We build small assembly stations for a large maker of household appliances, which reopens our prices every year. Each station has several places where a pusher, stop or small gripper must go straight out and back without turning. We need a compact guided air cylinder: a double-acting cylinder that carries its own non-turning tool plate, so that we need not build a slide beside it.

It replaces cylinders on existing frames, so the connections are fixed. It works indoors on filtered, dry air from our 5/2 valves, with throttles at the valves. The station props any raised load when the air is off. We take 10,000 a year and aim at a factory cost of 24 euros.

The maker is a mid-sized pneumatics firm with machining, moulding, sheet-metal and assembly departments. Its regular suppliers cover castings, profiles, formed parts, springs, seals, bearings, electronics and surface treatment.

| Need | Target or limit |
|---|---|
| Size | 25 mm bore, 15 mm stroke; body connections after ISO 21287 |
| Working push at 6 bar | 205 N; lifts 20 kg along the stroke |
| Highest pressure | 10 bar |
| Speed | 500 mm/s with 2 kg; 170 mm/s with 20 kg |
| Side load on the extended tool face | 50 N |
| Free turn of the plate, new | ±0.3° at most |
| Body section; retracted length | 45 × 45 mm; 80 mm |
| Mass | 300 g |
| Surroundings | 0 to 70 °C |
| Life | 5 million double strokes |
| Body mounting | M5 on a 26 mm square, four at the rear, two at the front; 9 H9 rear recess |
| Air | Two M5 ports on one side |
| Tool face | Two M5 and two 5 H8 holes on a 20 mm circle |
| Position sensing | Our magnetic switches, 2.8 mT, in T-slots 6.5 × 3.2 mm under 5.1 mm lips |

The designer's answer:

**What the air must do**

A 25 mm bore has 491 mm² of area, so 6 bar pushes with 295 N and 10 bar with 491 N. A 10 mm rod leaves 412 mm² for the return, or 247 N at 6 bar. Lifting 20 kg takes 196 N. I estimate seal drag at up to 43 N at 6 bar, which leaves about 252 N against the 205 N asked.

Stopping is harder than pushing. Two kilograms at 500 mm/s carry 0.25 J, and 20 kg at 170 mm/s carry 0.29 J. I size both ends for 0.3 J, which also covers the moving parts.

**Keeping the plate square in a 40 mm section**

A square piston rod would need no extra guides. But with 0.08 mm of play it bears only 5 mm from the axis, and turns 0.04/5, or ±0.46°. That misses the limit, and a square rod is harder to seal.

Two round guide rods in opposite corners of the 26 mm square stand 18.4 mm from the axis. The same play gives 0.04/18.4, or ±0.125°. They win.

A ball bush for a 6 mm shaft is typically 19 mm long, and the front cap is 13.5 mm thick. The cost aim also speaks against it. Each guide rod therefore runs in a turned acetal bush, 13.4 mm long. It is pressed in, and its flange is shut between cap and barrel so that it cannot creep out.

The piston rod runs in a bought PTFE-lined bush, 10 × 12 × 8 mm. With the plate out, 50 N at the tool face acts 39.9 mm from the middle of this bush, a moment of 2.0 N m. If the piston rod carried it all, the peak pressure would be 6M/dL² = 19 MPa. That suits a lined metal bush, and the guide rods share the load.

**One screw for two jobs**

The guide rods take two corners. The other two must both hold the caps and offer M5 mounting threads. Ordinary cap screws beside separate mounting threads would compete for the same corners. I use hollow collar screws instead: M8 × 1 outside to clamp the cap, M5 inside for the customer. The rear cap has its other two M5 threads cut directly in line with the guide rods.

At 5 N m each screw pulls about 5/(0.2 × 0.008) = 3,100 N, so a cap is held by 6,200 N. Air at 10 bar pushes on it with up to 491 N. The hardest stop pushes with an estimated 3,500 N, so the preload left after scatter and settling must still be worked out. The screws are cold-headed, because 40,000 a year pay for the tools.

**A body that carries the switches**

Milling three undercut switch slots into solid bar would cost cutter time on every barrel. An extruded 6063-T6 profile brings the slots, and a void under the port face that saves metal. The barrel is sawn, bored, tapped, honed and anodised. In steel its roughly 18 cm³ would add about 90 g and break the mass limit.

The wall under each slot is 1.5 mm; beside the guide rod channels it is 1.3 mm. At 10 bar the hoop stress there is about 1 × 12.5/1.3 = 10 MPa, so the walls can stay thin and keep the switches near the magnet.

Both caps are sawn from a similar profile. Their spigots centre them in the bore, each with a 23 × 1 O-ring squeezed by a fifth. The groove lies wholly past the barrel's 0.9 mm lead-in.

**Seal, magnet and stop on one short piston**

The piston is turned 6061-T6 and its metal stays clear of the bore. An acetal guide ring, 24.8 mm across, bears it there and also forms the rear wall of the seal groove. At 70 °C it grows about 0.11 mm more than the bore, out of 0.2 mm of play. The seal is a bought two-lip ring.

A brass nut forms the rear half of the piston. It clamps metal to metal and carries a bonded ferrite ring magnet with 0.1 mm of end play, so no preload reaches the magnet. Brass leaves the field alone. Both halves come from bar and need no tooling.

Adjustable air cushions would use up part of a 15 mm stroke and put a needle valve in each cap. Moulded polyurethane buffers, 3 mm thick, do the job for less. They land in recesses inside the spigots, away from the seal. The piston's rim stops 0.8 mm short of the front spigot, and that is the room a buffer has to squash. Six gaps in each buffer let air reach the whole piston at the start of a stroke.

The hardest stop can pull on the piston joint with an estimated 3,500 N. At 5 N m the stud would start with 4,170 N and keep roughly 2,600 N after settling, so the joint would open. The nut therefore gets 7.5 N m, which gives 7.5/(0.2 × 0.006) = 6,250 N. If settling takes the same share, about 3,900 N is left. Tightening by torque can miss the preload by a quarter, which leaves only 2,900 N.

With the twist of tightening and the whole 3,500 N on top, the stud sees about 550 MPa, or 630 MPa with a quarter more preload. Plain 303 yields at about 240 MPa, so the piston rod is made of strain-hardened 316, ordered with a yield of at least 600 MPa. It is dearer, but also non-magnetic enough to spare the switches' field. At 630 MPa it could still yield, so the stops must be softer. More torque would not help: at the rear stop the rod's shoulder already presses on the piston with up to 9,750/36 = 270 MPa, and 6061-T6 yields at about 276 MPa.

**Getting air past the bearings**

The rear port opens into the pocket that receives the piston nut. The front port turns through a 2.5 mm passage and opens beside the rod bush, behind the rod seal. One moulded polyurethane ring is both rod seal and wiper. The guide rod channels lie outside the pressure space and vent through the two rear mounting threads.

There are no cables in the cylinder. The switches slide into the slots, and notches in the plate let them and their leads pass.

**Joining three rods to one plate**

The 8 mm plate is sawn from its own profile, and the seats for all three rods are milled in one set-up. The piston rod enters a 1.5 mm deep pilot and is held by a bought M6 × 20 low-head screw. The 303 stainless guide rods have M4 studs with slotted round nuts sunk in the tool face. Their 4.1 mm holes leave just enough play for the bushes to align the rods.

The 7.5 mm gap behind the retracted plate keeps the piston rod's spanner flats outside the wiper. The stack is 13.5 + 27.5 + 13.5 + 7.5 + 8 = 70 mm.

**Building and opening it**

The bushes, rod seal and O-ring go into the front cap. The piston is built up on its rod and the nut tightened to 7.5 N m. The barrel goes on the rear cap, then the piston, then the front cap. The plate follows with its guide rods.

The centre screw gets 7 N m first, then the guide nuts 0.8 N m, all with the plate retracted. A 3 mm key through the rear cap holds each guide rod. These screws and nuts all get a medium locker that a key can undo. For new moving seals, the plate and front cap come off, and then the piston nut. Moulded plugs close the ports until installation.

**Check against the brief**

- **Size and connections:** met. Bore 25 mm, stroke 15 mm, and the mounting, port, tool and slot sizes as given.
- **Push:** met by calculation, about 252 N after estimated drag.
- **10 bar:** met for the barrel wall, at 10 of about 210 MPa, and for the cap screws under air alone; leakage to be tested.
- **Speed:** to be tested. At 0.3 J and 10 bar with 20 kg behind it, I estimate up to 3,500 N and about 0.7 mm of squash, out of 0.8 mm. The squash at 70 °C, where polyurethane is softer, must be worked out before release.
- **Side load:** strength met, 19 MPa on a lining that bears about 140 MPa; bush wear to be tested.
- **Free turn:** met at nominal sizes, ±0.125° at both ends of travel; ±0.3° would take 0.19 mm of play.
- **Envelope:** met, 40 mm square, 41.1 mm over the transport plugs, and 70 mm long.
- **Mass:** met by estimate, 230 to 260 g.
- **Temperature:** guide ring play met; seals to be tested.
- **Life:** to be tested. The piston joint is not shown to stay shut at the hardest stops: 2,900 to 3,900 N of preload stand against 3,500 N.
- **Switching:** to be tested. I estimate 4 to 7 mT in the slots.
- **Cost:** not costed; parts and assembly have yet to be priced against 24 euros. Extruded sections, plain bushes, elastic buffers and untooled piston parts serve it.

The piston joint, the plate's seat and the buffer margin are the tightest spots. At the rear stop the rod's shoulder can bring the piston within about 2% of its yield, and past it with a quarter more preload. The centre screw's 5,830 N and the stop press the rod's end on the plate with 9,330/37 = 250 MPa, and 6063-T6 yields at about 210 MPa. The stops need softer buffers with more room, and both seats a harder alloy. The joint's margin of about 400 N against opening, or its lack of 600 N with a quarter less preload, rests on estimates of both the stop and the settling, so that joint belongs in the endurance test, and the cap and centre screws with it. A rod that parts from its piston no longer holds the plate or the load on it. Screw clearances can set the plate and each cap 0.16° off square before tightening. Plain bushes do not carry 20 kg sideways, and without a brake a raised load sinks when the air is vented.

design.py (build123d, millimetres) builds the pieces and their assembly, and ends with product, the parts list, where each made piece names the folder of its shop programs. Its other words: bodies: what moves as one, the first standing still; joins: how the copies of a body hold; joints: a tree, each at 0 in the pose drawn; loose: taken away before the rest moves; stops: copies that meet at the end of a range; order: each copy with the way it comes from, and how far; show: about six seconds of the product at work; yearly: how many are made in a year; spec: the ratings, loads, sizes and flows of such a product; drives: what moves each axis; tools: tool points with their payload.

FILE: design.py
"""Compact guided pneumatic cylinder after ISO 21287: 25 mm bore, 15 mm stroke, double acting."""
import math

from build123d import *


# Cylinder
BORE = 25  # H8 once anodised
STROKE = 15
WIDTH = 40
BARREL_W = 39.5  # the caps stand proud of the barrel
CAP_T = 13.5
BARREL_L = 27.5
PLATE_GAP = 7.5  # behind the retracted plate
CORNER_PITCH = 26  # mounting square TG of ISO 21287, bore 25
WORKING_BAR = 6
HIGHEST_BAR = 10
WORKING_LOAD = 205  # newtons, seven tenths of the push at 6 bar
SIDE_LOAD = 50  # newtons, across the extended plate

# Profile of barrel, caps and plate
FLANK_R = 14  # the side faces ease toward the corners
FLANK_DROP = 2.2
DIE_R = 0.4
SLOT_FLOOR = 14  # from the axis
SLOT_MOUTH = 6.8  # at the outer face
# Under its flared mouth the body has the standard T-slot for cylinder switches (slot 8: 5.1 between the lips, 6.5 x 3.2 under them)
SLOT_THROAT = 5.1
SLOT_W = 6.5
SLOT_H = 3.2
SLOT_LIP = 1.2
SLOT_R = 0.3
NOTCH_W, NOTCH_H = 8.5, 3.7  # the plate's notches only let switches and their leads pass
NOTCH_CHANNEL_W, NOTCH_CHANNEL_DEPTH = 5.5, 0.3  # along the floor of each notch
EDGE_BREAK = 0.2
LEAD_IN = 0.3
DRILL_POINT = 140
JIG_DRILL_POINT = 118

# Threads: diameter, pitch
M4, M5, M6, M8_FINE = (4, 0.7), (5, 0.8), (6, 1), (8, 1)
THREAD_TIP = 0.7  # chamfer at the tip of a thread, in pitches

# Anodising closes a hole by its thickness, so bore, dowel holes and centring recess are cut that much over their finished sizes
ANODISE_T, BARREL_ANODISE_T = 0.01, 0.015

# Barrel
BORE_LEAD = 0.9  # 20 degree lead-in for the seals, after ISO 3601-2
GUIDE_CHANNEL_D = 9.2
BARREL_THREAD_L = 12.5
VOID_HALF_W = 7.2  # lightening void under the port face
VOID_WALL = 1.6
VOID_R = 1

# Caps
SPIGOT_D = BORE - 0.05
SPIGOT_L = 3
SPIGOT_CHAMFER = 0.1
RECESS_D = 21.6  # in the spigot; a buffer lands on its floor
O_RING_CORD = 1  # O-rings 23 x 1 and 6 x 1, squeezed by a fifth
O_GROOVE_D = 23.4
O_GROOVE_W = 1.4
O_GROOVE_AT = BORE_LEAD + 0.1  # from the cap's joint face, wholly past the lead-in
COLLAR_SEAT_D = 12
COLLAR_SEAT_DEPTH = 5.2
COLLAR_HOLE_D = 8.1  # the screws' plain necks clock the cap
PORT_OFFSET = 2.6  # M5 ports, EE of ISO 21287
PORT_THREAD_L = 5.5
PORT_DRILL_L = 7
AIRWAY_D = 2.5
AIRWAY_Y = 9.1  # where the front airway turns toward the piston
ROD_PASSAGE_D = 10.4
SEAL_GROOVE_D = 15
SEAL_GROOVE_W = 3.5
SEAL_MOUTH_D = 12.5
SEAL_MOUTH_L = 1
NUT_POCKET_D = 11.5
NUT_POCKET_DEPTH = 12.5  # from the spigot's face
CENTRING_D = 9  # centring recess of ISO 21287, 9 H9 once anodised
CENTRING_DEPTH = 2.1

# Bushes
ROD_D = 10
GUIDE_D = 6
RUNNING_PLAY = 0.04  # comes off the rods
ROD_BUSH_OD = 12
ROD_BUSH_L = 8
ROD_BUSH_SEAT = 8.1
ROD_BUSH_JOINT = 0.2
GUIDE_BUSH_OD = 10
GUIDE_BUSH_PRESS = 0.06  # on the diameter; it closes the bore by as much
GUIDE_BUSH_BORE = 6.1  # before it is pressed in
GUIDE_FLANGE_D, GUIDE_FLANGE_T = 11, 1  # shut in between front cap and barrel
FLANGE_SEAT_D, FLANGE_SEAT_DEPTH = 11.2, 1.1
BUSH_LEAD = 0.5

# Yoke plate
PLATE_W = 39.5
PLATE_T = 8
KEY_HOLE_D = 9.4  # lets an 8 mm hexagon key, 9.1 over its corners, reach the collar screws
TOOL_CIRCLE = 20
DOWEL_D = 5  # H8 once anodised, for ISO 2338 pins
CENTRE_SEAT_D = 12
CENTRE_SEAT_DEPTH = 4.5
CENTRE_HOLE_D = 6.4
ROD_SEAT_DEPTH = 1.5  # H8, pilots the plate on the rod
GUIDE_SEAT_D = 9.6
GUIDE_SEAT_DEPTH = 5.5
GUIDE_HOLE_D = 4.1  # reamed: the studs' necks clock the plate, with just the play that the bushes need to align the rods

# Piston
PISTON_D = 24.4  # its metal never touches the bore
PISTON_FLANGE_T = 0.8
PISTON_FACE_D = 20.8  # carries a buffer into a cap's recess
PISTON_HOLE_D = 6.05  # reamed, on the stud's plain shank
PISTON_GROOVE_D, PISTON_GROOVE_W = 18, 2.5  # the catalogue groove of the piston seal
PISTON_SEAL_W, PISTON_SEAL_BASE, PISTON_SEAL_FOOT = 2.2, 2, 1  # its base: width, height, width on the groove's root
PISTON_SEAL_WAIST = 0.7
PISTON_LIP_W, PISTON_LIP_T, PISTON_LIP_VEE = 2, 0.35, 0.55  # over both lips; at a lip's end; depth between the lips
PISTON_SEAL_PRESS = 0.15  # into the bore and onto the groove's root
STUD_GLAND = 1.4  # triangular gland of the O-ring on the stud
GUIDE_RING_SEAT_D, GUIDE_RING_T = 16, 1.5
GUIDE_RING_PLAY = 0.2  # in the bore; the acetal grows by 0.13 at 80 C
SEAT_PLAY = 0.05  # of guide ring and magnet on their seats
MAGNET_OD, MAGNET_ID, MAGNET_T = 20, 14, 3  # 4 to 7 mT in the slots; the side lobes, 1 mT, trip no switch
MAGNET_PLAY = 0.1  # keeps the nut's preload off magnet and guide ring
PISTON_NUT_L = 12
PISTON_NUT_FLANGE_T = 2.2
PISTON_NUT_TAIL_D = 10
PISTON_NUT_AF, PISTON_NUT_FLATS_L = 9, 4.5
PISTON_NUT_ENTRY_D, PISTON_NUT_ENTRY_L = 6.4, 3  # plain, over the run-out of the stud's thread

# Buffers, polyurethane 95 Shore A
BUFFER_ID, BUFFER_OD, BUFFER_T = 12.8, 20.4, 3
BUFFER_ROOM = 0.8  # from the piston's rim to a spigot; 0.3 J with 10 bar and the payload behind it squash a buffer by 0.7
BUFFER_DRAFT = 5
BUFFER_GAP_COUNT, BUFFER_GAP_W, BUFFER_GAP_DEPTH = 6, 1.5, 1  # let air reach the whole piston
BUFFER_LIP_T = 1  # snaps behind a bead
BUFFER_STRETCH = 0.2  # of the lip's bore
HUB_D, HUB_GROOVE_W = 11, 1.1
HUB_BEAD_D, HUB_BEAD_T = 12, 0.8

# Rod seal
ROD_SEAL_H = 3.1
ROD_SEAL_HEEL = 1.5
ROD_SEAL_HEEL_ID, ROD_SEAL_HEEL_OD = 10.3, 14.9  # the solid heel clears both rod and groove
ROD_SEAL_VEE = 0.6  # width at the root of its U
LIP_PRESS = 0.3  # only the lips are moulded this far into rod and groove
LIP_T = 0.75
LIP_EDGE = 0.3  # the sealing edge stands back from the lip's end
LIP_BEVEL = 0.15
WIPER_H, WIPER_T = 1.5, 0.55
WIPER_PLAY = 0.2  # in the cap's mouth

# Rods
ROD_STUD_THREAD_L = 10.5
ROD_RELIEF_D, ROD_RELIEF_L = 6.2, 8  # leaves the centre screw 10 mm to stretch in
ROD_THREAD_L = 20  # M6 inside, KF of ISO 21287
ROD_HOLE_L = 22
ROD_FLATS_AF = 9  # SW of ISO 21287
ROD_FLATS_L = 5
ROD_FLATS_R = 3  # run-out, over which the rod seal slides uncut
ROD_LEAD = 0.5  # 20 degree lead-in for the rod seal
GUIDE_L = 44
GUIDE_STUD_L = 7.6
GUIDE_THREAD_L = 6.2
GUIDE_SOCKET_AF, GUIDE_SOCKET_DEPTH = 3.05, 2.5  # as wide as the socket of ISO 4762; a 3 mm key through the rear cap holds the rod against its nut
GUIDE_PILOT_D, GUIDE_PILOT_L = 3.1, 3.5

# Fasteners
COLLAR_HEAD_D = 11
COLLAR_HEAD_H = 5
COLLAR_HEAD_R = 0.6
COLLAR_SOCKET_AF = 8.1  # twelve-point, as wide as the socket of ISO 4762 for an 8 mm hexagon key
COLLAR_SOCKET_DEPTH = 3.5
COLLAR_L = 19
COLLAR_THREAD_L = 12.5
MOUNT_THREAD_L = 12  # M5 inside, to 15.7 under the cap's face: RT and BG of ISO 21287
GUIDE_NUT_D = 9
GUIDE_NUT_H = 5.2
GUIDE_NUT_SLOT_W = 1.6
GUIDE_NUT_SLOT_DEPTH = 1
GUIDE_NUT_ANGLES = (20, 115)  # where the slots stand once the nuts are tight
CENTRE_HEAD_D, CENTRE_HEAD_H, CENTRE_SCREW_L = 10, 4, 20  # DIN 6912 M6 x 20
CENTRE_SOCKET_AF, CENTRE_SOCKET_DEPTH = 5, 3.3
CENTRE_HEAD_R = 0.5

# Port plug and label
PLUG_FLANGE_D = 11
PLUG_WALL = 0.8
PLUG_STEM_D = 4.5  # the crests of the M5 thread, 4.2 across, bite into it
PLUG_STEM_L = 4
PLUG_DRAFT = 1
PLUG_TAB_L = 15.8
PLUG_TAB_W = 6.4
PLUG_RIB_R = 0.3
PLUG_RIB_PITCH = 1
PLUG_RIB_COUNT = 3
PLUG_RIB_INSET = 0.7
PLUG_PULL = 20  # how far a plug is drawn away
LABEL_W, LABEL_H, LABEL_T = 18, 23.5, 0.15
LABEL_R = 0.5
LABEL_ABOVE_CAP = 0.5

# Places, from the rear face
FRONT_CAP_Z = CAP_T + BARREL_L
BODY_L = FRONT_CAP_Z + CAP_T
PLATE_Z = BODY_L + PLATE_GAP
TOOL_Z = PLATE_Z + PLATE_T
PISTON_Z = CAP_T + SPIGOT_L + BUFFER_ROOM + MAGNET_PLAY  # where piston and nut meet
PISTON_RIM_L = GUIDE_RING_T + PISTON_GROOVE_W + PISTON_FLANGE_T
PISTON_FACE = PISTON_RIM_L + BUFFER_ROOM
HUB_L = HUB_GROOVE_W + HUB_BEAD_T
PISTON_L = PISTON_FACE + HUB_L
MAGNET_SEAT_L = MAGNET_T + MAGNET_PLAY
PISTON_NUT_FACE = MAGNET_SEAT_L + PISTON_NUT_FLANGE_T
FRONT_RECESS_DEPTH = PISTON_Z + PISTON_FACE + BUFFER_T + STROKE - (FRONT_CAP_Z - SPIGOT_L)
REAR_RECESS_DEPTH = CAP_T + SPIGOT_L - (PISTON_Z - PISTON_NUT_FACE - BUFFER_T)
FRONT_FLOOR = FRONT_RECESS_DEPTH - SPIGOT_L  # from the front cap's joint face
ROD_Z = PISTON_Z + PISTON_L
ROD_STUD_L = PISTON_L + PISTON_NUT_L
ROD_L = PLATE_Z + ROD_SEAT_DEPTH - ROD_Z
ROD_RUNNING_D = ROD_D - RUNNING_PLAY
GUIDE_RUNNING_D = GUIDE_D - RUNNING_PLAY
GUIDE_BUSH_L = CAP_T - FLANGE_SEAT_DEPTH
O_RING_AT = O_GROOVE_AT + O_GROOVE_W / 2
PORT_Z = CAP_T / 2
GUIDE_SPOTS = [(s * CORNER_PITCH / 2, s * CORNER_PITCH / 2) for s in (1, -1)]
COLLAR_SPOTS = [(x, -y) for x, y in GUIDE_SPOTS]
TAPPED_SPOTS = [(s * TOOL_CIRCLE / math.sqrt(8), s * TOOL_CIRCLE / math.sqrt(8)) for s in (1, -1)]
DOWEL_SPOTS = [(x, -y) for x, y in TAPPED_SPOTS]
REAR_AIRWAY_L = WIDTH / 2 - NUT_POCKET_D / 2 + AIRWAY_D
FRONT_AIRWAY_L = WIDTH / 2 - AIRWAY_Y + AIRWAY_D / 5
FRONT_RISER_L = PORT_Z - FRONT_FLOOR + AIRWAY_D / 2

ON_BASE = (Align.CENTER, Align.CENTER, Align.MIN)
UNDER_TOP = (Align.CENTER, Align.CENTER, Align.MAX)
TURNED_OVER, FACING_OUT = (180, 0, 0), (90, 0, 0)


def tan(degrees):
    return math.tan(math.radians(degrees))


def core_d(thread):
    """Tap drill of a thread."""
    return thread[0] - thread[1]


def point_l(d, angle=DRILL_POINT):
    """Length of a drill's point."""
    return d / 2 / tan(angle / 2)


def revolved(points):
    """The solid of an outline of (radius, z) points, turned about z."""
    with BuildPart(mode=Mode.PRIVATE) as solid:
        with BuildSketch(Plane.XZ):
            with BuildLine():
                Polyline(*points, close=True)
            make_face()
        revolve(axis=Axis.Z)
    return solid.part


def drilled(d, depth, angle=DRILL_POINT):
    """A blind hole down from z = 0, with the drill's point."""
    return revolved([(0, 0), (d / 2, 0), (d / 2, -depth), (0, -depth - point_l(d, angle))])


def tapped(thread, thread_l, hole_l):
    """A blind tapped hole down from z = 0, with a chamfered mouth."""
    major, core = thread[0] / 2, core_d(thread) / 2
    return revolved([(0, 0), (major + LEAD_IN, 0), (major, -LEAD_IN), (major, -thread_l), (core, -thread_l), (core, -hole_l), (0, -hole_l - point_l(2 * core))])


def rims(builder, d, *heights):
    """The round edges of a diameter at these heights."""
    circles = builder.edges().filter_by(GeomType.CIRCLE)
    return [e for e in circles if abs(2 * e.radius - d) < 1e-3 and any(abs(e.arc_center.Z - z) < 1e-3 for z in heights)]


def end_face(builder, index):
    return builder.faces().filter_by(Plane.XY).sort_by(Axis.Z)[index]


def from_below(spots, z=0):
    return [Location((x, y, z), TURNED_OVER) for x, y in spots]


def sensor_slot(depth):
    """One side of the body's slot, from its floor outward."""
    return [(0, SLOT_W / 2), (SLOT_H, SLOT_W / 2), (SLOT_H, SLOT_THROAT / 2), (SLOT_H + SLOT_LIP, SLOT_THROAT / 2), (depth, SLOT_MOUTH / 2)]


def notch(depth):
    """One side of the plate's notch, from its floor outward."""
    return [(-NOTCH_CHANNEL_DEPTH, NOTCH_CHANNEL_W / 2 - NOTCH_CHANNEL_DEPTH / tan(30)), (0, NOTCH_CHANNEL_W / 2),
            (0, NOTCH_W / 2), (NOTCH_H, NOTCH_W / 2), (NOTCH_H, SLOT_MOUTH / 2), (depth, SLOT_MOUTH / 2)]


def profile(width, slot=sensor_slot, slot_r=SLOT_R):
    """The extruded outline: a flat port face and three faces with a slot each."""
    half = width / 2
    straight = half - math.sqrt(FLANK_R**2 - (FLANK_R - FLANK_DROP) ** 2)
    side = slot(half - SLOT_FLOOR)
    with BuildSketch(mode=Mode.PRIVATE) as section:
        with BuildLine():
            Line((0, -half), (half - FLANK_DROP, -half))
            RadiusArc((half - FLANK_DROP, -half), (half, -straight), -FLANK_R)
            Line((half, -straight), (half, straight))
            RadiusArc((half, straight), (half - FLANK_DROP, half), -FLANK_R)
            Line((half - FLANK_DROP, half), (0, half))
            Line((0, half), (0, -half))
        make_face()
        mirror(about=Plane.YZ)
        fillet(section.vertices().filter_by(lambda v: abs(v.Y) > half - 0.01), DIE_R)
        with PolarLocations(SLOT_FLOOR, 3, angular_range=270):
            Polygon(*[(x, -y) for x, y in side], *reversed(side), align=None, mode=Mode.SUBTRACT)
        fillet(section.vertices().filter_by(lambda v: min(abs(v.X), abs(v.Y)) < NOTCH_W), slot_r)
    return section.sketch


def plate_profile():
    return profile(PLATE_W, notch, DIE_R)


def barrel_void():
    with BuildSketch(mode=Mode.PRIVATE) as void:
        Rectangle(2 * VOID_HALF_W, BARREL_W / 2 - VOID_WALL, align=(Align.CENTER, Align.MAX))
        Circle(BORE / 2 + VOID_WALL, mode=Mode.SUBTRACT)
        fillet(void.vertices(), VOID_R)
    return void.sketch


def make_barrel():
    with BuildPart() as barrel:
        extrude(profile(BARREL_W), BARREL_L)
        chamfer(end_face(barrel, 0).edges() + end_face(barrel, -1).edges(), EDGE_BREAK)
        extrude(barrel_void(), BARREL_L, mode=Mode.SUBTRACT)
        Hole(BORE / 2)
        for end, z in ((0, 0), (-1, BARREL_L)):
            chamfer(rims(barrel, BORE, z), BORE_LEAD * tan(20), BORE_LEAD, reference=end_face(barrel, end))
        with Locations(*GUIDE_SPOTS):
            Hole(GUIDE_CHANNEL_D / 2)
        with Locations(*[(x, y, BARREL_L) for x, y in COLLAR_SPOTS], *from_below(COLLAR_SPOTS)):
            add(tapped(M8_FINE, BARREL_THREAD_L, BARREL_L / 2), mode=Mode.SUBTRACT)
    return barrel.part


def spigot():
    # Centres a cap in the bore and carries its O-ring; it stands on the joint face
    with BuildPart(mode=Mode.PRIVATE) as boss:
        Cylinder(SPIGOT_D / 2, SPIGOT_L, align=ON_BASE)
        chamfer(rims(boss, SPIGOT_D, SPIGOT_L), SPIGOT_CHAMFER)
        with BuildSketch(Plane.XY.offset(O_GROOVE_AT)):
            Circle(BORE / 2)
            Circle(O_GROOVE_D / 2, mode=Mode.SUBTRACT)
        extrude(amount=O_GROOVE_W, mode=Mode.SUBTRACT)
    return boss.part


def port(airway_l):
    """An M5 port with the airway behind it."""
    with BuildPart(mode=Mode.PRIVATE) as hole:
        add(tapped(M5, PORT_THREAD_L, PORT_DRILL_L))
        add(drilled(AIRWAY_D, airway_l, JIG_DRILL_POINT))
    return hole.part


def make_front_cap():
    """The joint face lies at z = 0, the spigot below it."""
    with BuildPart() as cap:
        extrude(profile(WIDTH), CAP_T)
        chamfer(end_face(cap, -1).edges(), EDGE_BREAK)
        add(spigot(), rotation=TURNED_OVER)
        # Buffer recess, bush seat, seal groove and wiper mouth
        with Locations((0, 0, FRONT_FLOOR)):
            Cylinder(RECESS_D / 2, FRONT_RECESS_DEPTH, align=UNDER_TOP, mode=Mode.SUBTRACT)
        with Locations(*from_below([(0, 0)], FRONT_FLOOR)):
            CounterBoreHole(ROD_PASSAGE_D / 2, ROD_BUSH_OD / 2, ROD_BUSH_SEAT)
        with Locations((0, 0, CAP_T - SEAL_MOUTH_L)):
            Cylinder(SEAL_GROOVE_D / 2, SEAL_GROOVE_W, align=UNDER_TOP, mode=Mode.SUBTRACT)
            Cylinder(SEAL_MOUTH_D / 2, SEAL_MOUTH_L, align=ON_BASE, mode=Mode.SUBTRACT)
        with Locations(*[(x, y, CAP_T) for x, y in COLLAR_SPOTS]):
            CounterBoreHole(COLLAR_HOLE_D / 2, COLLAR_SEAT_D / 2, COLLAR_SEAT_DEPTH)
        with Locations(*from_below(GUIDE_SPOTS)):
            CounterBoreHole(GUIDE_BUSH_OD / 2, FLANGE_SEAT_D / 2, FLANGE_SEAT_DEPTH)
        chamfer(rims(cap, ROD_BUSH_OD, FRONT_FLOOR) + rims(cap, SEAL_MOUTH_D, CAP_T) + rims(cap, GUIDE_BUSH_OD, FLANGE_SEAT_DEPTH), LEAD_IN)
        chamfer(rims(cap, COLLAR_SEAT_D, CAP_T) + rims(cap, GUIDE_BUSH_OD, CAP_T) + rims(cap, RECESS_D, -SPIGOT_L), EDGE_BREAK)
        with Locations(Location((-PORT_OFFSET, -WIDTH / 2, PORT_Z), FACING_OUT)):
            add(port(FRONT_AIRWAY_L), mode=Mode.SUBTRACT)
        # The airway opens beside the rod bush, behind the rod seal
        with Locations(*from_below([(-PORT_OFFSET, -AIRWAY_Y)], FRONT_FLOOR)):
            add(drilled(AIRWAY_D, FRONT_RISER_L, JIG_DRILL_POINT), mode=Mode.SUBTRACT)
    return cap.part


def make_rear_cap():
    """The rear face lies at z = 0."""
    with BuildPart() as cap:
        extrude(profile(WIDTH), CAP_T)
        chamfer(end_face(cap, 0).edges(), EDGE_BREAK)
        with Locations((0, 0, CAP_T)):
            add(spigot())
        with Locations((0, 0, CAP_T + SPIGOT_L)):
            Hole(RECESS_D / 2, REAR_RECESS_DEPTH)
            Hole(NUT_POCKET_D / 2, NUT_POCKET_DEPTH)
        Cylinder(CENTRING_D / 2, CENTRING_DEPTH, align=ON_BASE, mode=Mode.SUBTRACT)
        with Locations(*from_below(COLLAR_SPOTS)):
            CounterBoreHole(COLLAR_HOLE_D / 2, COLLAR_SEAT_D / 2, COLLAR_SEAT_DEPTH)
        # Two of the four mounting threads; they also vent the guide channels
        with Locations(*GUIDE_SPOTS):
            Hole(M5[0] / 2)
        chamfer(rims(cap, NUT_POCKET_D, CAP_T + SPIGOT_L - REAR_RECESS_DEPTH) + rims(cap, CENTRING_D, 0) + rims(cap, M5[0], 0), LEAD_IN)
        chamfer(rims(cap, COLLAR_SEAT_D, 0) + rims(cap, RECESS_D, CAP_T + SPIGOT_L), EDGE_BREAK)
        with Locations(Location((PORT_OFFSET, -WIDTH / 2, PORT_Z), FACING_OUT)):
            add(port(REAR_AIRWAY_L), mode=Mode.SUBTRACT)
    return cap.part


def make_yoke_plate():
    with BuildPart() as plate:
        extrude(plate_profile(), PLATE_T)
        chamfer(end_face(plate, 0).edges() + end_face(plate, -1).edges(), EDGE_BREAK)
        with Locations(*DOWEL_SPOTS):
            Hole(DOWEL_D / 2)
        with Locations((0, 0, PLATE_T)):
            CounterBoreHole(CENTRE_HOLE_D / 2, CENTRE_SEAT_D / 2, CENTRE_SEAT_DEPTH)
            with Locations(*GUIDE_SPOTS):
                CounterBoreHole(GUIDE_HOLE_D / 2, GUIDE_SEAT_D / 2, GUIDE_SEAT_DEPTH)
        with Locations(*COLLAR_SPOTS):
            Hole(KEY_HOLE_D / 2)
        with Locations(*TAPPED_SPOTS):
            Hole(M5[0] / 2)
        Cylinder(ROD_D / 2, ROD_SEAT_DEPTH, align=ON_BASE, mode=Mode.SUBTRACT)
        chamfer(rims(plate, CENTRE_SEAT_D, PLATE_T) + rims(plate, ROD_D, 0), LEAD_IN)
        chamfer(rims(plate, GUIDE_SEAT_D, PLATE_T) + rims(plate, DOWEL_D, PLATE_T) + rims(plate, GUIDE_HOLE_D, 0), EDGE_BREAK)
    return plate.part


def make_piston_rod():
    """The piston's shoulder lies at z = 0, its stud below."""
    with BuildPart() as rod:
        Cylinder(ROD_RUNNING_D / 2, ROD_L, align=ON_BASE)
        chamfer(rims(rod, ROD_RUNNING_D, ROD_L), ROD_LEAD * tan(20), ROD_LEAD, reference=end_face(rod, -1))
        chamfer(rims(rod, ROD_RUNNING_D, 0), LEAD_IN)
        Cylinder(M6[0] / 2, ROD_STUD_L, align=UNDER_TOP)
        chamfer(rims(rod, M6[0], -ROD_STUD_L), THREAD_TIP * M6[1])
        with Locations((0, 0, ROD_L)):
            add(tapped(M6, ROD_THREAD_L, ROD_HOLE_L), mode=Mode.SUBTRACT)
            add(drilled(ROD_RELIEF_D, ROD_RELIEF_L), mode=Mode.SUBTRACT)
        with BuildSketch(Plane.XZ):
            with Locations((0, ROD_L)), GridLocations(ROD_FLATS_AF + ROD_D, 0, 2, 1):
                RectangleRounded(ROD_D, 2 * (ROD_FLATS_L + ROD_FLATS_R), ROD_FLATS_R)
        extrude(amount=ROD_D, both=True, mode=Mode.SUBTRACT)
    return rod.part


def make_guide_rod():
    """The shoulder lies at z = 0, the stud above it."""
    with BuildPart() as rod:
        Cylinder(GUIDE_RUNNING_D / 2, GUIDE_L, align=UNDER_TOP)
        chamfer(rims(rod, GUIDE_RUNNING_D, -GUIDE_L), BUSH_LEAD)
        Cylinder(M4[0] / 2, GUIDE_STUD_L, align=ON_BASE)
        chamfer(rims(rod, M4[0], GUIDE_STUD_L), THREAD_TIP * M4[1])
        with Locations(*from_below([(0, 0)], -GUIDE_L)):
            add(drilled(GUIDE_PILOT_D, GUIDE_PILOT_L), mode=Mode.SUBTRACT)
        with BuildSketch(Plane.XY.offset(-GUIDE_L)):
            RegularPolygon(GUIDE_SOCKET_AF / 2, 6, major_radius=False)
        extrude(amount=GUIDE_SOCKET_DEPTH, mode=Mode.SUBTRACT)
    return rod.part


def make_guide_nut():
    with BuildPart() as nut:
        Cylinder(GUIDE_NUT_D / 2, GUIDE_NUT_H, align=ON_BASE)
        chamfer(rims(nut, GUIDE_NUT_D, 0, GUIDE_NUT_H), LEAD_IN)
        Hole(M4[0] / 2)
        chamfer(rims(nut, M4[0], 0), EDGE_BREAK)
        with Locations((0, 0, GUIDE_NUT_H)):
            Box(GUIDE_NUT_D, GUIDE_NUT_SLOT_W, GUIDE_NUT_SLOT_DEPTH, align=UNDER_TOP, mode=Mode.SUBTRACT)
    return nut.part


def twelve_point():
    with BuildSketch(mode=Mode.PRIVATE) as socket:
        for turn in (0, 30):
            RegularPolygon(COLLAR_SOCKET_AF / 2, 6, major_radius=False, rotation=turn)
    return socket.sketch


def make_collar_screw():
    """A hollow screw: M8 x 1 holds the cap, M5 inside mounts the cylinder. It bears at z = 0."""
    floor = COLLAR_HEAD_H - COLLAR_SOCKET_DEPTH
    with BuildPart() as screw:
        Cylinder(COLLAR_HEAD_D / 2, COLLAR_HEAD_H, align=ON_BASE)
        fillet(rims(screw, COLLAR_HEAD_D, COLLAR_HEAD_H), COLLAR_HEAD_R)
        chamfer(rims(screw, COLLAR_HEAD_D, 0), EDGE_BREAK)
        Cylinder(M8_FINE[0] / 2, COLLAR_L, align=UNDER_TOP)
        chamfer(rims(screw, M8_FINE[0], -COLLAR_L), THREAD_TIP * M8_FINE[1])
        extrude(Plane.XY.offset(floor) * twelve_point(), COLLAR_SOCKET_DEPTH, mode=Mode.SUBTRACT)
        with Locations((0, 0, floor)):
            add(tapped(M5, MOUNT_THREAD_L, floor + COLLAR_L), mode=Mode.SUBTRACT)
    return screw.part


def hub():
    # Holds a buffer by its lip, behind a bead; it stands on the face that carries the buffer
    with BuildPart(mode=Mode.PRIVATE) as boss:
        Cylinder(HUB_D / 2, HUB_GROOVE_W, align=ON_BASE)
        with Locations((0, 0, HUB_GROOVE_W)):
            Cylinder(HUB_BEAD_D / 2, HUB_BEAD_T, align=ON_BASE)
        chamfer(rims(boss, HUB_BEAD_D, HUB_L), LEAD_IN)
    return boss.part


def make_piston():
    # The nut bears at z = 0; above it lie the guide ring's seat, the seal's groove, the flange and the front buffer's hub
    with BuildPart() as piston:
        Cylinder(GUIDE_RING_SEAT_D / 2, GUIDE_RING_T, align=ON_BASE)
        with Locations((0, 0, GUIDE_RING_T)):
            Cylinder(PISTON_GROOVE_D / 2, PISTON_GROOVE_W, align=ON_BASE)
        with Locations((0, 0, PISTON_RIM_L)):
            Cylinder(PISTON_D / 2, PISTON_FLANGE_T, align=UNDER_TOP)
            Cylinder(PISTON_FACE_D / 2, BUFFER_ROOM, align=ON_BASE)
        with Locations((0, 0, PISTON_FACE)):
            add(hub())
        Hole(PISTON_HOLE_D / 2)
        chamfer(rims(piston, PISTON_HOLE_D, 0), STUD_GLAND)
        chamfer(rims(piston, GUIDE_RING_SEAT_D, 0) + rims(piston, PISTON_GROOVE_D, GUIDE_RING_T), LEAD_IN)
        chamfer(rims(piston, PISTON_HOLE_D, PISTON_L) + rims(piston, PISTON_D, PISTON_RIM_L, PISTON_RIM_L - PISTON_FLANGE_T), EDGE_BREAK)
    return piston.part


def make_piston_nut():
    # The rear half of the piston: it bears at z = 0, and carries the magnet and the rear buffer
    with BuildPart() as nut:
        Cylinder((MAGNET_ID - SEAT_PLAY) / 2, MAGNET_SEAT_L, align=UNDER_TOP)
        chamfer(end_face(nut, -1).edges(), LEAD_IN)
        with Locations(*from_below([(0, 0)], -PISTON_NUT_FACE)):
            Cylinder(PISTON_FACE_D / 2, PISTON_NUT_FLANGE_T, align=UNDER_TOP)
            add(hub())
        Cylinder(PISTON_NUT_TAIL_D / 2, PISTON_NUT_L, align=UNDER_TOP)
        chamfer(end_face(nut, 0).edges(), LEAD_IN)
        Hole(M6[0] / 2)
        add(drilled(PISTON_NUT_ENTRY_D, PISTON_NUT_ENTRY_L), mode=Mode.SUBTRACT)
        with BuildSketch(Plane.XY.offset(-PISTON_NUT_L)):
            with GridLocations(PISTON_NUT_AF + PISTON_NUT_TAIL_D, 0, 2, 1):
                Rectangle(PISTON_NUT_TAIL_D, PISTON_NUT_TAIL_D)
        extrude(amount=PISTON_NUT_FLATS_L, mode=Mode.SUBTRACT)
    return nut.part


def make_guide_ring():
    # Bears the piston in the bore, and is the rear wall of the seal's groove
    with BuildPart() as ring:
        Cylinder((BORE - GUIDE_RING_PLAY) / 2, GUIDE_RING_T, align=ON_BASE)
        chamfer(end_face(ring, 0).edges(), EDGE_BREAK)
        Hole((GUIDE_RING_SEAT_D + SEAT_PLAY) / 2)
    return ring.part


def make_buffer():
    # It lies on z = 0, with its lip round the hub
    lean, lip = (BUFFER_T - BUFFER_LIP_T) * tan(BUFFER_DRAFT), (HUB_D - BUFFER_STRETCH) / 2
    with BuildPart(mode=Mode.PRIVATE) as gap:
        with BuildSketch(Plane.YZ):
            with Locations((0, BUFFER_T)):
                Trapezoid(BUFFER_GAP_W, BUFFER_GAP_DEPTH, 90 - BUFFER_DRAFT, rotation=180, align=(Align.CENTER, Align.MIN))
        extrude(amount=BUFFER_OD)
    with BuildPart() as buffer:
        with BuildSketch(Plane.XZ):
            with BuildLine():
                Polyline((lip, 0), (BUFFER_OD / 2, 0), (BUFFER_OD / 2, BUFFER_LIP_T), (BUFFER_OD / 2 - lean, BUFFER_T), (BUFFER_ID / 2 + lean, BUFFER_T),
                         (BUFFER_ID / 2, BUFFER_LIP_T), (lip, BUFFER_LIP_T), close=True)
            make_face()
            fillet(vertices().group_by(Axis.Y)[-1], LEAD_IN)
        revolve(axis=Axis.Z)
        with PolarLocations(0, BUFFER_GAP_COUNT):
            add(gap.part, mode=Mode.SUBTRACT)
    return buffer.part


def make_piston_seal():
    # A base that grips the groove's root, a waist, and one lip toward each chamber
    foot, edge = PISTON_GROOVE_D / 2 - PISTON_SEAL_PRESS, BORE / 2 + PISTON_SEAL_PRESS
    base, vee = foot + PISTON_SEAL_BASE, edge - PISTON_LIP_VEE
    side = [(foot, PISTON_SEAL_FOOT / 2), (foot + PISTON_SEAL_FOOT / 2, PISTON_SEAL_W / 2), (base, PISTON_SEAL_W / 2),
            (base + PISTON_SEAL_WAIST / 2, PISTON_SEAL_WAIST / 2), (vee - PISTON_LIP_T, PISTON_SEAL_WAIST / 2),
            (edge - PISTON_LIP_T, PISTON_LIP_W / 2), (edge - LIP_BEVEL, PISTON_LIP_W / 2), (edge, PISTON_LIP_W / 2 - LIP_BEVEL)]
    with BuildPart() as seal:
        with BuildSketch(Plane.XZ):
            with BuildLine():
                Polyline(*side, (vee, 0), *[(r, -z) for r, z in reversed(side)], close=True)
            make_face()
        revolve(axis=Axis.Z)
    return seal.part


def make_rod_seal():
    # Its heel lies at z = 0; the U opens down to the pressure and the wiper points up
    inner, outer = ROD_D / 2 - LIP_PRESS, SEAL_GROOVE_D / 2 + LIP_PRESS
    heel_in, heel_out = ROD_SEAL_HEEL_ID / 2, ROD_SEAL_HEEL_OD / 2
    middle, root, edge = (heel_in + heel_out) / 2, LIP_EDGE - ROD_SEAL_HEEL, LIP_EDGE - ROD_SEAL_H
    with BuildPart() as seal:
        with BuildSketch(Plane.XZ):
            with BuildLine():
                Polyline((heel_out, 0), (heel_out, root), (outer, edge), (outer - LIP_BEVEL, -ROD_SEAL_H), (outer - LIP_T, -ROD_SEAL_H),  # outer lip
                         (middle + ROD_SEAL_VEE / 2, -ROD_SEAL_HEEL), (middle - ROD_SEAL_VEE / 2, -ROD_SEAL_HEEL),
                         (inner + LIP_T, -ROD_SEAL_H), (inner + LIP_BEVEL, -ROD_SEAL_H), (inner, edge), (heel_in, root), (heel_in, 0),  # pressure lip
                         (inner, WIPER_H), (inner + WIPER_T, WIPER_H), ((SEAL_MOUTH_D - WIPER_PLAY) / 2, 0), close=True)  # wiper
            make_face()
        revolve(axis=Axis.Z)
    return seal.part


def make_port_plug():
    """The flange lies on z = 0, the stem points down, the pull tab along x."""
    stem, taper, mouth = PLUG_STEM_D / 2, PLUG_STEM_L * tan(PLUG_DRAFT), M5[0] / 2 + LEAD_IN
    cup, floor = stem - PLUG_WALL, PLUG_WALL - PLUG_STEM_L
    with BuildPart() as plug:
        with BuildSketch():
            Circle(PLUG_FLANGE_D / 2)
            Rectangle(PLUG_TAB_L, PLUG_TAB_W, align=(Align.MIN, Align.CENTER))
            fillet(vertices().group_by(Axis.X)[-1], LEAD_IN)
        extrude(amount=PLUG_WALL)
        Cone(stem - taper, stem, PLUG_STEM_L, align=UNDER_TOP)
        chamfer(end_face(plug, 0).edges(), LEAD_IN)
        Cone(cup, mouth, mouth - cup, align=UNDER_TOP)  # seats in the port's chamfer
        add(revolved([(0, PLUG_WALL), (M5[0] / 2, PLUG_WALL), (cup, -LEAD_IN), (cup - taper, floor), (0, floor)]), mode=Mode.SUBTRACT)
        with Locations(*[(PLUG_TAB_L - PLUG_RIB_INSET - k * PLUG_RIB_PITCH, 0, PLUG_WALL) for k in range(PLUG_RIB_COUNT)]):
            Cylinder(PLUG_RIB_R, PLUG_TAB_W - 2 * LEAD_IN, rotation=FACING_OUT)
    return plug.part


def make_type_label():
    with BuildPart() as label:
        with BuildSketch():
            RectangleRounded(LABEL_W, LABEL_H, LABEL_R)
        extrude(amount=LABEL_T)
    return label.part


def make_centre_screw():
    with BuildPart() as screw:
        Cylinder(CENTRE_HEAD_D / 2, CENTRE_HEAD_H, align=ON_BASE)
        fillet(rims(screw, CENTRE_HEAD_D, CENTRE_HEAD_H), CENTRE_HEAD_R)
        Cylinder(M6[0] / 2, CENTRE_SCREW_L, align=UNDER_TOP)
        chamfer(rims(screw, M6[0], -CENTRE_SCREW_L), THREAD_TIP * M6[1])
        with BuildSketch(Plane.XY.offset(CENTRE_HEAD_H)):
            RegularPolygon(CENTRE_SOCKET_AF / 2, 6, major_radius=False)
        extrude(amount=-CENTRE_SOCKET_DEPTH, mode=Mode.SUBTRACT)
        with Locations((0, 0, CENTRE_HEAD_H)):
            Cone(0, CENTRE_SOCKET_AF / 2 + CENTRE_HEAD_R, CENTRE_SOCKET_DEPTH, align=UNDER_TOP, mode=Mode.SUBTRACT)
    return screw.part


def make_rod_bush():
    with BuildPart() as bush:
        Cylinder(ROD_BUSH_OD / 2, ROD_BUSH_L, align=ON_BASE)
        chamfer(bush.edges().filter_by(GeomType.CIRCLE), BUSH_LEAD, BUSH_LEAD * tan(20), reference=bush.faces().filter_by(GeomType.CYLINDER)[0])
        Hole(ROD_D / 2)
        chamfer(rims(bush, ROD_D, 0, ROD_BUSH_L), LEAD_IN)
        with Locations((0, ROD_BUSH_OD / 2, 0)):
            Box(ROD_BUSH_JOINT, ROD_BUSH_OD, ROD_BUSH_L, align=ON_BASE, mode=Mode.SUBTRACT)
    return bush.part


def make_guide_bush():
    """The flange seats at z = 0; the nose ends flush with the front cap."""
    with BuildPart() as bush:
        Cylinder((GUIDE_BUSH_OD + GUIDE_BUSH_PRESS) / 2, GUIDE_BUSH_L, align=ON_BASE)
        chamfer(end_face(bush, -1).edges(), BUSH_LEAD * tan(20), BUSH_LEAD, reference=end_face(bush, -1))
        Cylinder(GUIDE_FLANGE_D / 2, GUIDE_FLANGE_T, align=UNDER_TOP)
        Hole(GUIDE_BUSH_BORE / 2)
        chamfer(rims(bush, GUIDE_BUSH_BORE, GUIDE_BUSH_L), LEAD_IN)
    return bush.part


def make_ring_magnet():
    with BuildPart() as magnet:
        Cylinder(MAGNET_OD / 2, MAGNET_T)
        Hole(MAGNET_ID / 2)
        chamfer(magnet.edges().filter_by(GeomType.CIRCLE), EDGE_BREAK)
    return magnet.part


def make_cap_o_ring():
    """As it lies on the groove's root, before the bore squeezes it."""
    with BuildPart() as ring:
        Torus((O_GROOVE_D + O_RING_CORD) / 2, O_RING_CORD / 2)
    return ring.part


def make_stud_o_ring():
    with BuildPart() as ring:
        Torus((M6[0] + O_RING_CORD) / 2, O_RING_CORD / 2)
    return ring.part

if __name__ == "__main__":
    collar_screw, o_ring, plug = make_collar_screw(), make_cap_o_ring(), make_port_plug()
    guide_bush, guide_rod, guide_nut = make_guide_bush(), make_guide_rod(), make_guide_nut()
    buffer = make_buffer()
    assembly = Compound(children=[
        Location((0, 0, 0)) * make_rear_cap(),  # Rear cap-1
        Location((0, 0, CAP_T)) * make_barrel(),  # Barrel-1
        Location((0, 0, FRONT_CAP_Z)) * make_front_cap(),  # Front cap-1
        *[Location((x, y, BODY_L - COLLAR_SEAT_DEPTH)) * collar_screw for x, y in COLLAR_SPOTS],  # Collar screw
        *[Location((x, y, COLLAR_SEAT_DEPTH), TURNED_OVER) * collar_screw for x, y in COLLAR_SPOTS],  # Collar screw
        Location((0, 0, FRONT_CAP_Z - O_RING_AT)) * o_ring,  # Cap O-ring-1
        Location((0, 0, CAP_T + O_RING_AT)) * o_ring,  # Cap O-ring-2
        Location((0, 0, FRONT_CAP_Z + FRONT_FLOOR + ROD_BUSH_SEAT - ROD_BUSH_L)) * make_rod_bush(),  # Rod bush-1
        Location((0, 0, BODY_L - SEAL_MOUTH_L)) * make_rod_seal(),  # Rod seal-1
        *[Location((x, y, FRONT_CAP_Z + FLANGE_SEAT_DEPTH)) * guide_bush for x, y in GUIDE_SPOTS],  # Guide bush
        Location((0, 0, ROD_Z)) * make_piston_rod(),  # Piston rod-1
        Location((0, 0, PISTON_Z)) * make_piston(),  # Piston-1
        Location((0, 0, PISTON_Z + GUIDE_RING_T + PISTON_GROOVE_W / 2)) * make_piston_seal(),  # Piston seal-1
        Location((0, 0, PISTON_Z)) * make_guide_ring(),  # Guide ring-1
        Location((0, 0, PISTON_Z + STUD_GLAND * (1 - math.sqrt(0.5)))) * make_stud_o_ring(),  # Stud O-ring-1
        Location((0, 0, PISTON_Z - MAGNET_T / 2)) * make_ring_magnet(),  # Ring magnet-1
        Location((0, 0, PISTON_Z)) * make_piston_nut(),  # Piston nut-1
        Location((0, 0, PISTON_Z + PISTON_FACE)) * buffer,  # Buffer-1
        Location((0, 0, PISTON_Z - PISTON_NUT_FACE), TURNED_OVER) * buffer,  # Buffer-2
        Location((0, 0, PLATE_Z)) * make_yoke_plate(),  # Yoke plate-1
        *[Location((x, y, PLATE_Z)) * guide_rod for x, y in GUIDE_SPOTS],  # Guide rod
        *[Location((x, y, TOOL_Z - GUIDE_SEAT_DEPTH), (0, 0, turn)) * guide_nut for (x, y), turn in zip(GUIDE_SPOTS, GUIDE_NUT_ANGLES)],  # Guide nut
        Location((0, 0, TOOL_Z - CENTRE_SEAT_DEPTH)) * make_centre_screw(),  # Centre screw-1
        Location((-PORT_OFFSET, -WIDTH / 2, FRONT_CAP_Z + PORT_Z), FACING_OUT) * plug,  # Port plug-1
        Location((PORT_OFFSET, -WIDTH / 2, PORT_Z), FACING_OUT) * plug,  # Port plug-2
        Location((0, -BARREL_W / 2, CAP_T + LABEL_ABOVE_CAP + LABEL_H / 2), FACING_OUT) * make_type_label(),  # Type label-1
    ])


def thread(size, male, start, end, at=(0, 0)):
    """A thread along z, in its piece's coordinates."""
    return {"male": male, "d": size[0], "pitch": size[1], "from": [*at, start], "to": [*at, end]}


def copies(name, *numbers):
    return [f"{name}-{n}" for n in numbers]


UP, DOWN, OUT = [0, 0, 1], [0, 0, -1], [0, -1, 0]
PUSH, HIGHEST_PUSH = (round(math.pi * BORE**2 / 4 * bar / 10) for bar in (WORKING_BAR, HIGHEST_BAR))
FRONT_PORT = [-PORT_OFFSET, -WIDTH / 2, FRONT_CAP_Z + PORT_Z]
REAR_PORT = [PORT_OFFSET, -WIDTH / 2, PORT_Z]
ANODISED = {"material": "aluminium 6063-T6", "finish": "anodised aluminium"}

# The cylinder has no electrics. Its supply is air at 1 to 10 bar from an outside 5/2 valve:
# the rear port extends the plate, the front port retracts it. It has no brake, so a lifted load sinks when it is vented.
# The grease on bore, seals and rods is not drawn
product = {
    "name": "Compact guided pneumatic cylinder, 25 mm bore, 15 mm stroke",
    "yearly": 10000,
    "pieces": {
        "Barrel": {"folder": "barrel", **ANODISED, "threads": [
            thread(M8_FINE, False, a, b, at) for at in COLLAR_SPOTS for a, b in ((0, BARREL_THREAD_L), (BARREL_L, BARREL_L - BARREL_THREAD_L))]},
        "Front cap": {"folder": "front_cap", **ANODISED},
        "Rear cap": {"folder": "rear_cap", **ANODISED},
        "Yoke plate": {"folder": "yoke_plate", **ANODISED},
        # Yields at 600 MPa or more, for the preload that keeps the piston joint shut at the hardest stops
        "Piston rod": {"folder": "piston_rod", "material": "stainless steel 316, strain-hardened", "finish": "stainless steel", "threads": [
            thread(M6, True, -ROD_STUD_L, ROD_STUD_THREAD_L - ROD_STUD_L), thread(M6, False, ROD_L - ROD_RELIEF_L, ROD_L - ROD_THREAD_L)]},
        "Guide rod": {"folder": "guide_rod", "material": "stainless steel 303", "finish": "stainless steel", "threads": [
            thread(M4, True, GUIDE_STUD_L, GUIDE_STUD_L - GUIDE_THREAD_L)]},
        "Guide nut": {"folder": "guide_nut", "material": "cold-heading steel C10C", "finish": "zinc steel", "threads": [thread(M4, False, 0, GUIDE_NUT_H)]},
        "Collar screw": {"folder": "collar_screw", "material": "bolt steel 23MnB4", "finish": "zinc steel", "threads": [
            thread(M8_FINE, True, -COLLAR_L, COLLAR_THREAD_L - COLLAR_L)]},
        "Piston": {"folder": "piston", **ANODISED, "material": "aluminium 6061-T6"},
        # Brass leaves the magnet's field alone and does not gall on the stud
        "Piston nut": {"folder": "piston_nut", "material": "brass C360", "finish": "brass", "threads": [thread(M6, False, -PISTON_NUT_ENTRY_L, -PISTON_NUT_L)]},
        "Guide ring": {"folder": "guide_ring", "material": "acetal (POM)", "finish": "white plastic"},
        # Buffers, seals and O-rings are drawn free, so they reach into what squeezes them
        "Buffer": {"folder": "buffer", "material": "TPU", "finish": "#d9b44a plastic"},
        "Rod seal": {"folder": "rod_seal", "material": "TPU", "finish": "black plastic"},
        "Guide bush": {"folder": "guide_bush", "material": "acetal (POM)", "finish": "black plastic"},
        "Port plug": {"folder": "port_plug", "material": "LDPE", "finish": "#ebebf2 translucent plastic"},
        # Self-adhesive film; its glue is part of its thickness
        "Type label": {"folder": "type_label", "material": "PET", "finish": "#dfe1e5 plastic"},
        "Centre screw": {"bought": "low head socket screw DIN 6912 M6 x 20, 8.8, blue zinc", "material": "steel", "finish": "#9aa6c4 zinc steel", "grams": 5.9,
                         "threads": [thread(M6, True, 0, -CENTRE_SCREW_L)]},
        "Rod bush": {"bought": "wrapped composite bush 10 x 12 x 8", "material": "mild steel strip with sintered bronze and PTFE lining", "finish": "tin-plated steel", "grams": 2.07},
        "Piston seal": {"bought": "double-acting pneumatic piston lip seal 25 x 18 x 2.5, polyurethane", "material": "TPU", "finish": "#2f6fb0 plastic", "grams": 0.4},
        "Ring magnet": {"bought": "ring magnet 20 x 14 x 3, magnetised along, plastic-bonded ferrite, Br 0.28 T", "material": "bonded ferrite magnet", "finish": "dark grey plastic", "grams": 1.8},
        "Stud O-ring": {"bought": "O-ring 6 x 1, NBR 70", "material": "rubber NBR", "finish": "black rubber", "grams": 0.02},
        "Cap O-ring": {"bought": "O-ring 23 x 1, NBR 70", "material": "rubber NBR", "finish": "black rubber", "grams": 0.07},
    },
    "bodies": {
        "body": ["Barrel-1"],
        "yoke": ["Piston rod-1", "Piston-1", "Piston seal-1", "Guide ring-1", "Stud O-ring-1", "Ring magnet-1", "Piston nut-1", *copies("Buffer", 1, 2),
                 "Yoke plate-1", *copies("Guide rod", 1, 2), *copies("Guide nut", 1, 2), "Centre screw-1"],
        "front plug": ["Port plug-1"],
        "rear plug": ["Port plug-2"],
    },
    "joins": [
        ["Rod bush-1", "Front cap-1", "press"],
        *[[bush, "Front cap-1", "press"] for bush in copies("Guide bush", 1, 2)],
        ["Buffer-1", "Piston-1", "snap"],
        ["Buffer-2", "Piston nut-1", "snap"],
        ["Type label-1", "Barrel-1", "glue"],
        # Not glue but a medium thread locker, which a key undoes; the guide nuts get 0.8 N m, the collar screws 5, the centre screw 7, the piston nut 7.5
        ["Piston nut-1", "Piston rod-1", "glue"],
        ["Centre screw-1", "Piston rod-1", "glue"],
        *[[f"Guide nut-{n}", f"Guide rod-{n}", "glue"] for n in (1, 2)],
        *[[screw, "Barrel-1", "glue"] for screw in copies("Collar screw", 1, 2, 3, 4)],
    ],
    "joints": [
        {"name": "stroke", "type": "slide", "on": "body", "moves": "yoke", "at": [0, 0, BODY_L], "axis": UP, "range": [0, STROKE]},
        # The transport plugs only stick in the ports, and are pulled before use
        {"name": "front plug", "type": "slide", "on": "body", "moves": "front plug", "at": FRONT_PORT, "axis": OUT, "range": [0, PLUG_PULL], "loose": True},
        {"name": "rear plug", "type": "slide", "on": "body", "moves": "rear plug", "at": REAR_PORT, "axis": OUT, "range": [0, PLUG_PULL], "loose": True},
    ],
    "stops": [
        {"joint": "stroke", "at": 0, "between": ["Buffer-2", "Rear cap-1"]},
        {"joint": "stroke", "at": STROKE, "between": ["Buffer-1", "Front cap-1"]},
    ],
    # Rated and peak are the push at 6 and 10 bar before the seals' friction; the pull is 247 and 412 N.
    # The buffers take 0.3 J: 500 mm/s with 2 kg, but 170 mm/s with the full payload, set by outside throttles
    "drives": [{"joint": "stroke", "by": ["Barrel-1", "Piston-1"], "rated": PUSH, "peak": HIGHEST_PUSH, "speed": 500, "brake": False}],
    # The payload is lifted along the axis; the plain bushes take SIDE_LOAD across it, or 2 N m of tilt
    "tools": [{"on": "Yoke plate-1", "at": [0, 0, TOOL_Z], "payload_kg": 20}],
    "order": [
        {"group": "front half", "steps": [
            {"put": ["Piston-1"]},
            {"put": ["Buffer-1"], "from": UP, "travel": 10},
            {"put": ["Piston seal-1"], "from": DOWN, "travel": 10},
            {"put": ["Guide ring-1"], "from": DOWN, "travel": 10}]},
        {"group": "rear half", "steps": [
            {"put": ["Piston nut-1"]},
            {"put": ["Buffer-2"], "from": DOWN, "travel": 15},
            {"put": ["Ring magnet-1"], "from": UP, "travel": 10}]},
        {"group": "piston", "steps": [
            {"put": ["Piston rod-1"]},
            {"put": ["@front half"], "from": DOWN, "travel": 25},
            {"put": ["Stud O-ring-1"], "from": DOWN, "travel": 20},
            {"put": ["@rear half"], "from": DOWN, "travel": 20}]},
        {"group": "front end", "steps": [
            {"put": ["Front cap-1"]},
            {"put": ["Rod bush-1"], "from": DOWN, "travel": 20},
            {"put": copies("Guide bush", 1, 2), "from": DOWN, "travel": 20},
            # The rod seal is folded into its groove, and both O-rings are stretched over their spigots
            {"put": ["Rod seal-1"], "from": UP, "travel": 15},
            {"put": ["Cap O-ring-1"], "from": DOWN, "travel": 10}]},
        {"group": "guided plate", "steps": [
            {"put": ["Yoke plate-1"]},
            {"put": copies("Guide rod", 1, 2), "from": DOWN, "travel": 20},
            {"put": copies("Guide nut", 1, 2), "from": UP, "travel": 15}]},
        {"put": ["Rear cap-1"]},
        {"put": ["Cap O-ring-2"], "from": UP, "travel": 10},
        {"put": ["Barrel-1"], "from": UP, "travel": 20},
        {"put": copies("Collar screw", 3, 4), "from": DOWN, "travel": 30},
        {"put": ["@piston"], "from": UP, "travel": 45},
        {"put": ["@front end"], "from": UP, "travel": 35},
        {"put": copies("Collar screw", 1, 2), "from": UP, "travel": 35},
        {"put": ["@guided plate"], "from": UP, "travel": 55},
        # The guide nuts get their torque only after this screw, with the plate retracted
        {"put": ["Centre screw-1"], "from": UP, "travel": 30},
        {"put": ["Type label-1"], "from": OUT, "travel": 10},
        {"put": copies("Port plug", 1, 2), "from": OUT, "travel": 15},
    ],
    "show": [
        {"move": {"front plug": PLUG_PULL, "rear plug": PLUG_PULL}, "seconds": 1},
        {"move": {"stroke": STROKE}, "seconds": 1.2},
        {"move": {"stroke": 0}, "seconds": 1.2},
        {"move": {"stroke": STROKE}, "seconds": 0.6},
        {"move": {"stroke": 0}, "seconds": 0.6},
        {"move": {"stroke": STROKE}, "seconds": 0.6},
        {"move": {"stroke": 0}, "seconds": 0.6},
    ],
    "spec": {
        "size": [WIDTH, None, TOOL_Z],
        "grams": 233,
        "mates": [["Rear cap-1", "M5"], ["Front cap-1", "M5"], ["Rear cap-1", f"holes {CORNER_PITCH}"], ["Yoke plate-1", f"PCD {TOOL_CIRCLE}"]],
        "work": [{"drive": "stroke", "by": "fluid", "out": "stroke", "travel": STROKE, "newtons": WORKING_LOAD, "rated": PUSH}],
        "loads": [{"in": "Barrel-1", "bar": HIGHEST_BAR}, {"on": "Yoke plate-1", "newtons": PUSH, "way": DOWN, "at": [0, 0, TOOL_Z]},
                  {"on": "Yoke plate-1", "newtons": SIDE_LOAD, "way": OUT, "at": [0, 0, TOOL_Z]}],
        "flows": [
            {"of": "air", "bar": HIGHEST_BAR, "in": [PORT_OFFSET, PORT_THREAD_L - WIDTH / 2, PORT_Z], "out": [0, (BORE + ROD_D) / 4, CAP_T + BARREL_L / 3],
             "open": {"stroke": STROKE}, "bore": 2},
            {"of": "air", "bar": HIGHEST_BAR, "in": [-PORT_OFFSET, PORT_THREAD_L - WIDTH / 2, FRONT_CAP_Z + PORT_Z],
             "out": [0, (BORE + ROD_D) / 4, FRONT_CAP_Z - BARREL_L / 3], "open": {"stroke": 0}, "bore": 2},
        ],
    },
}
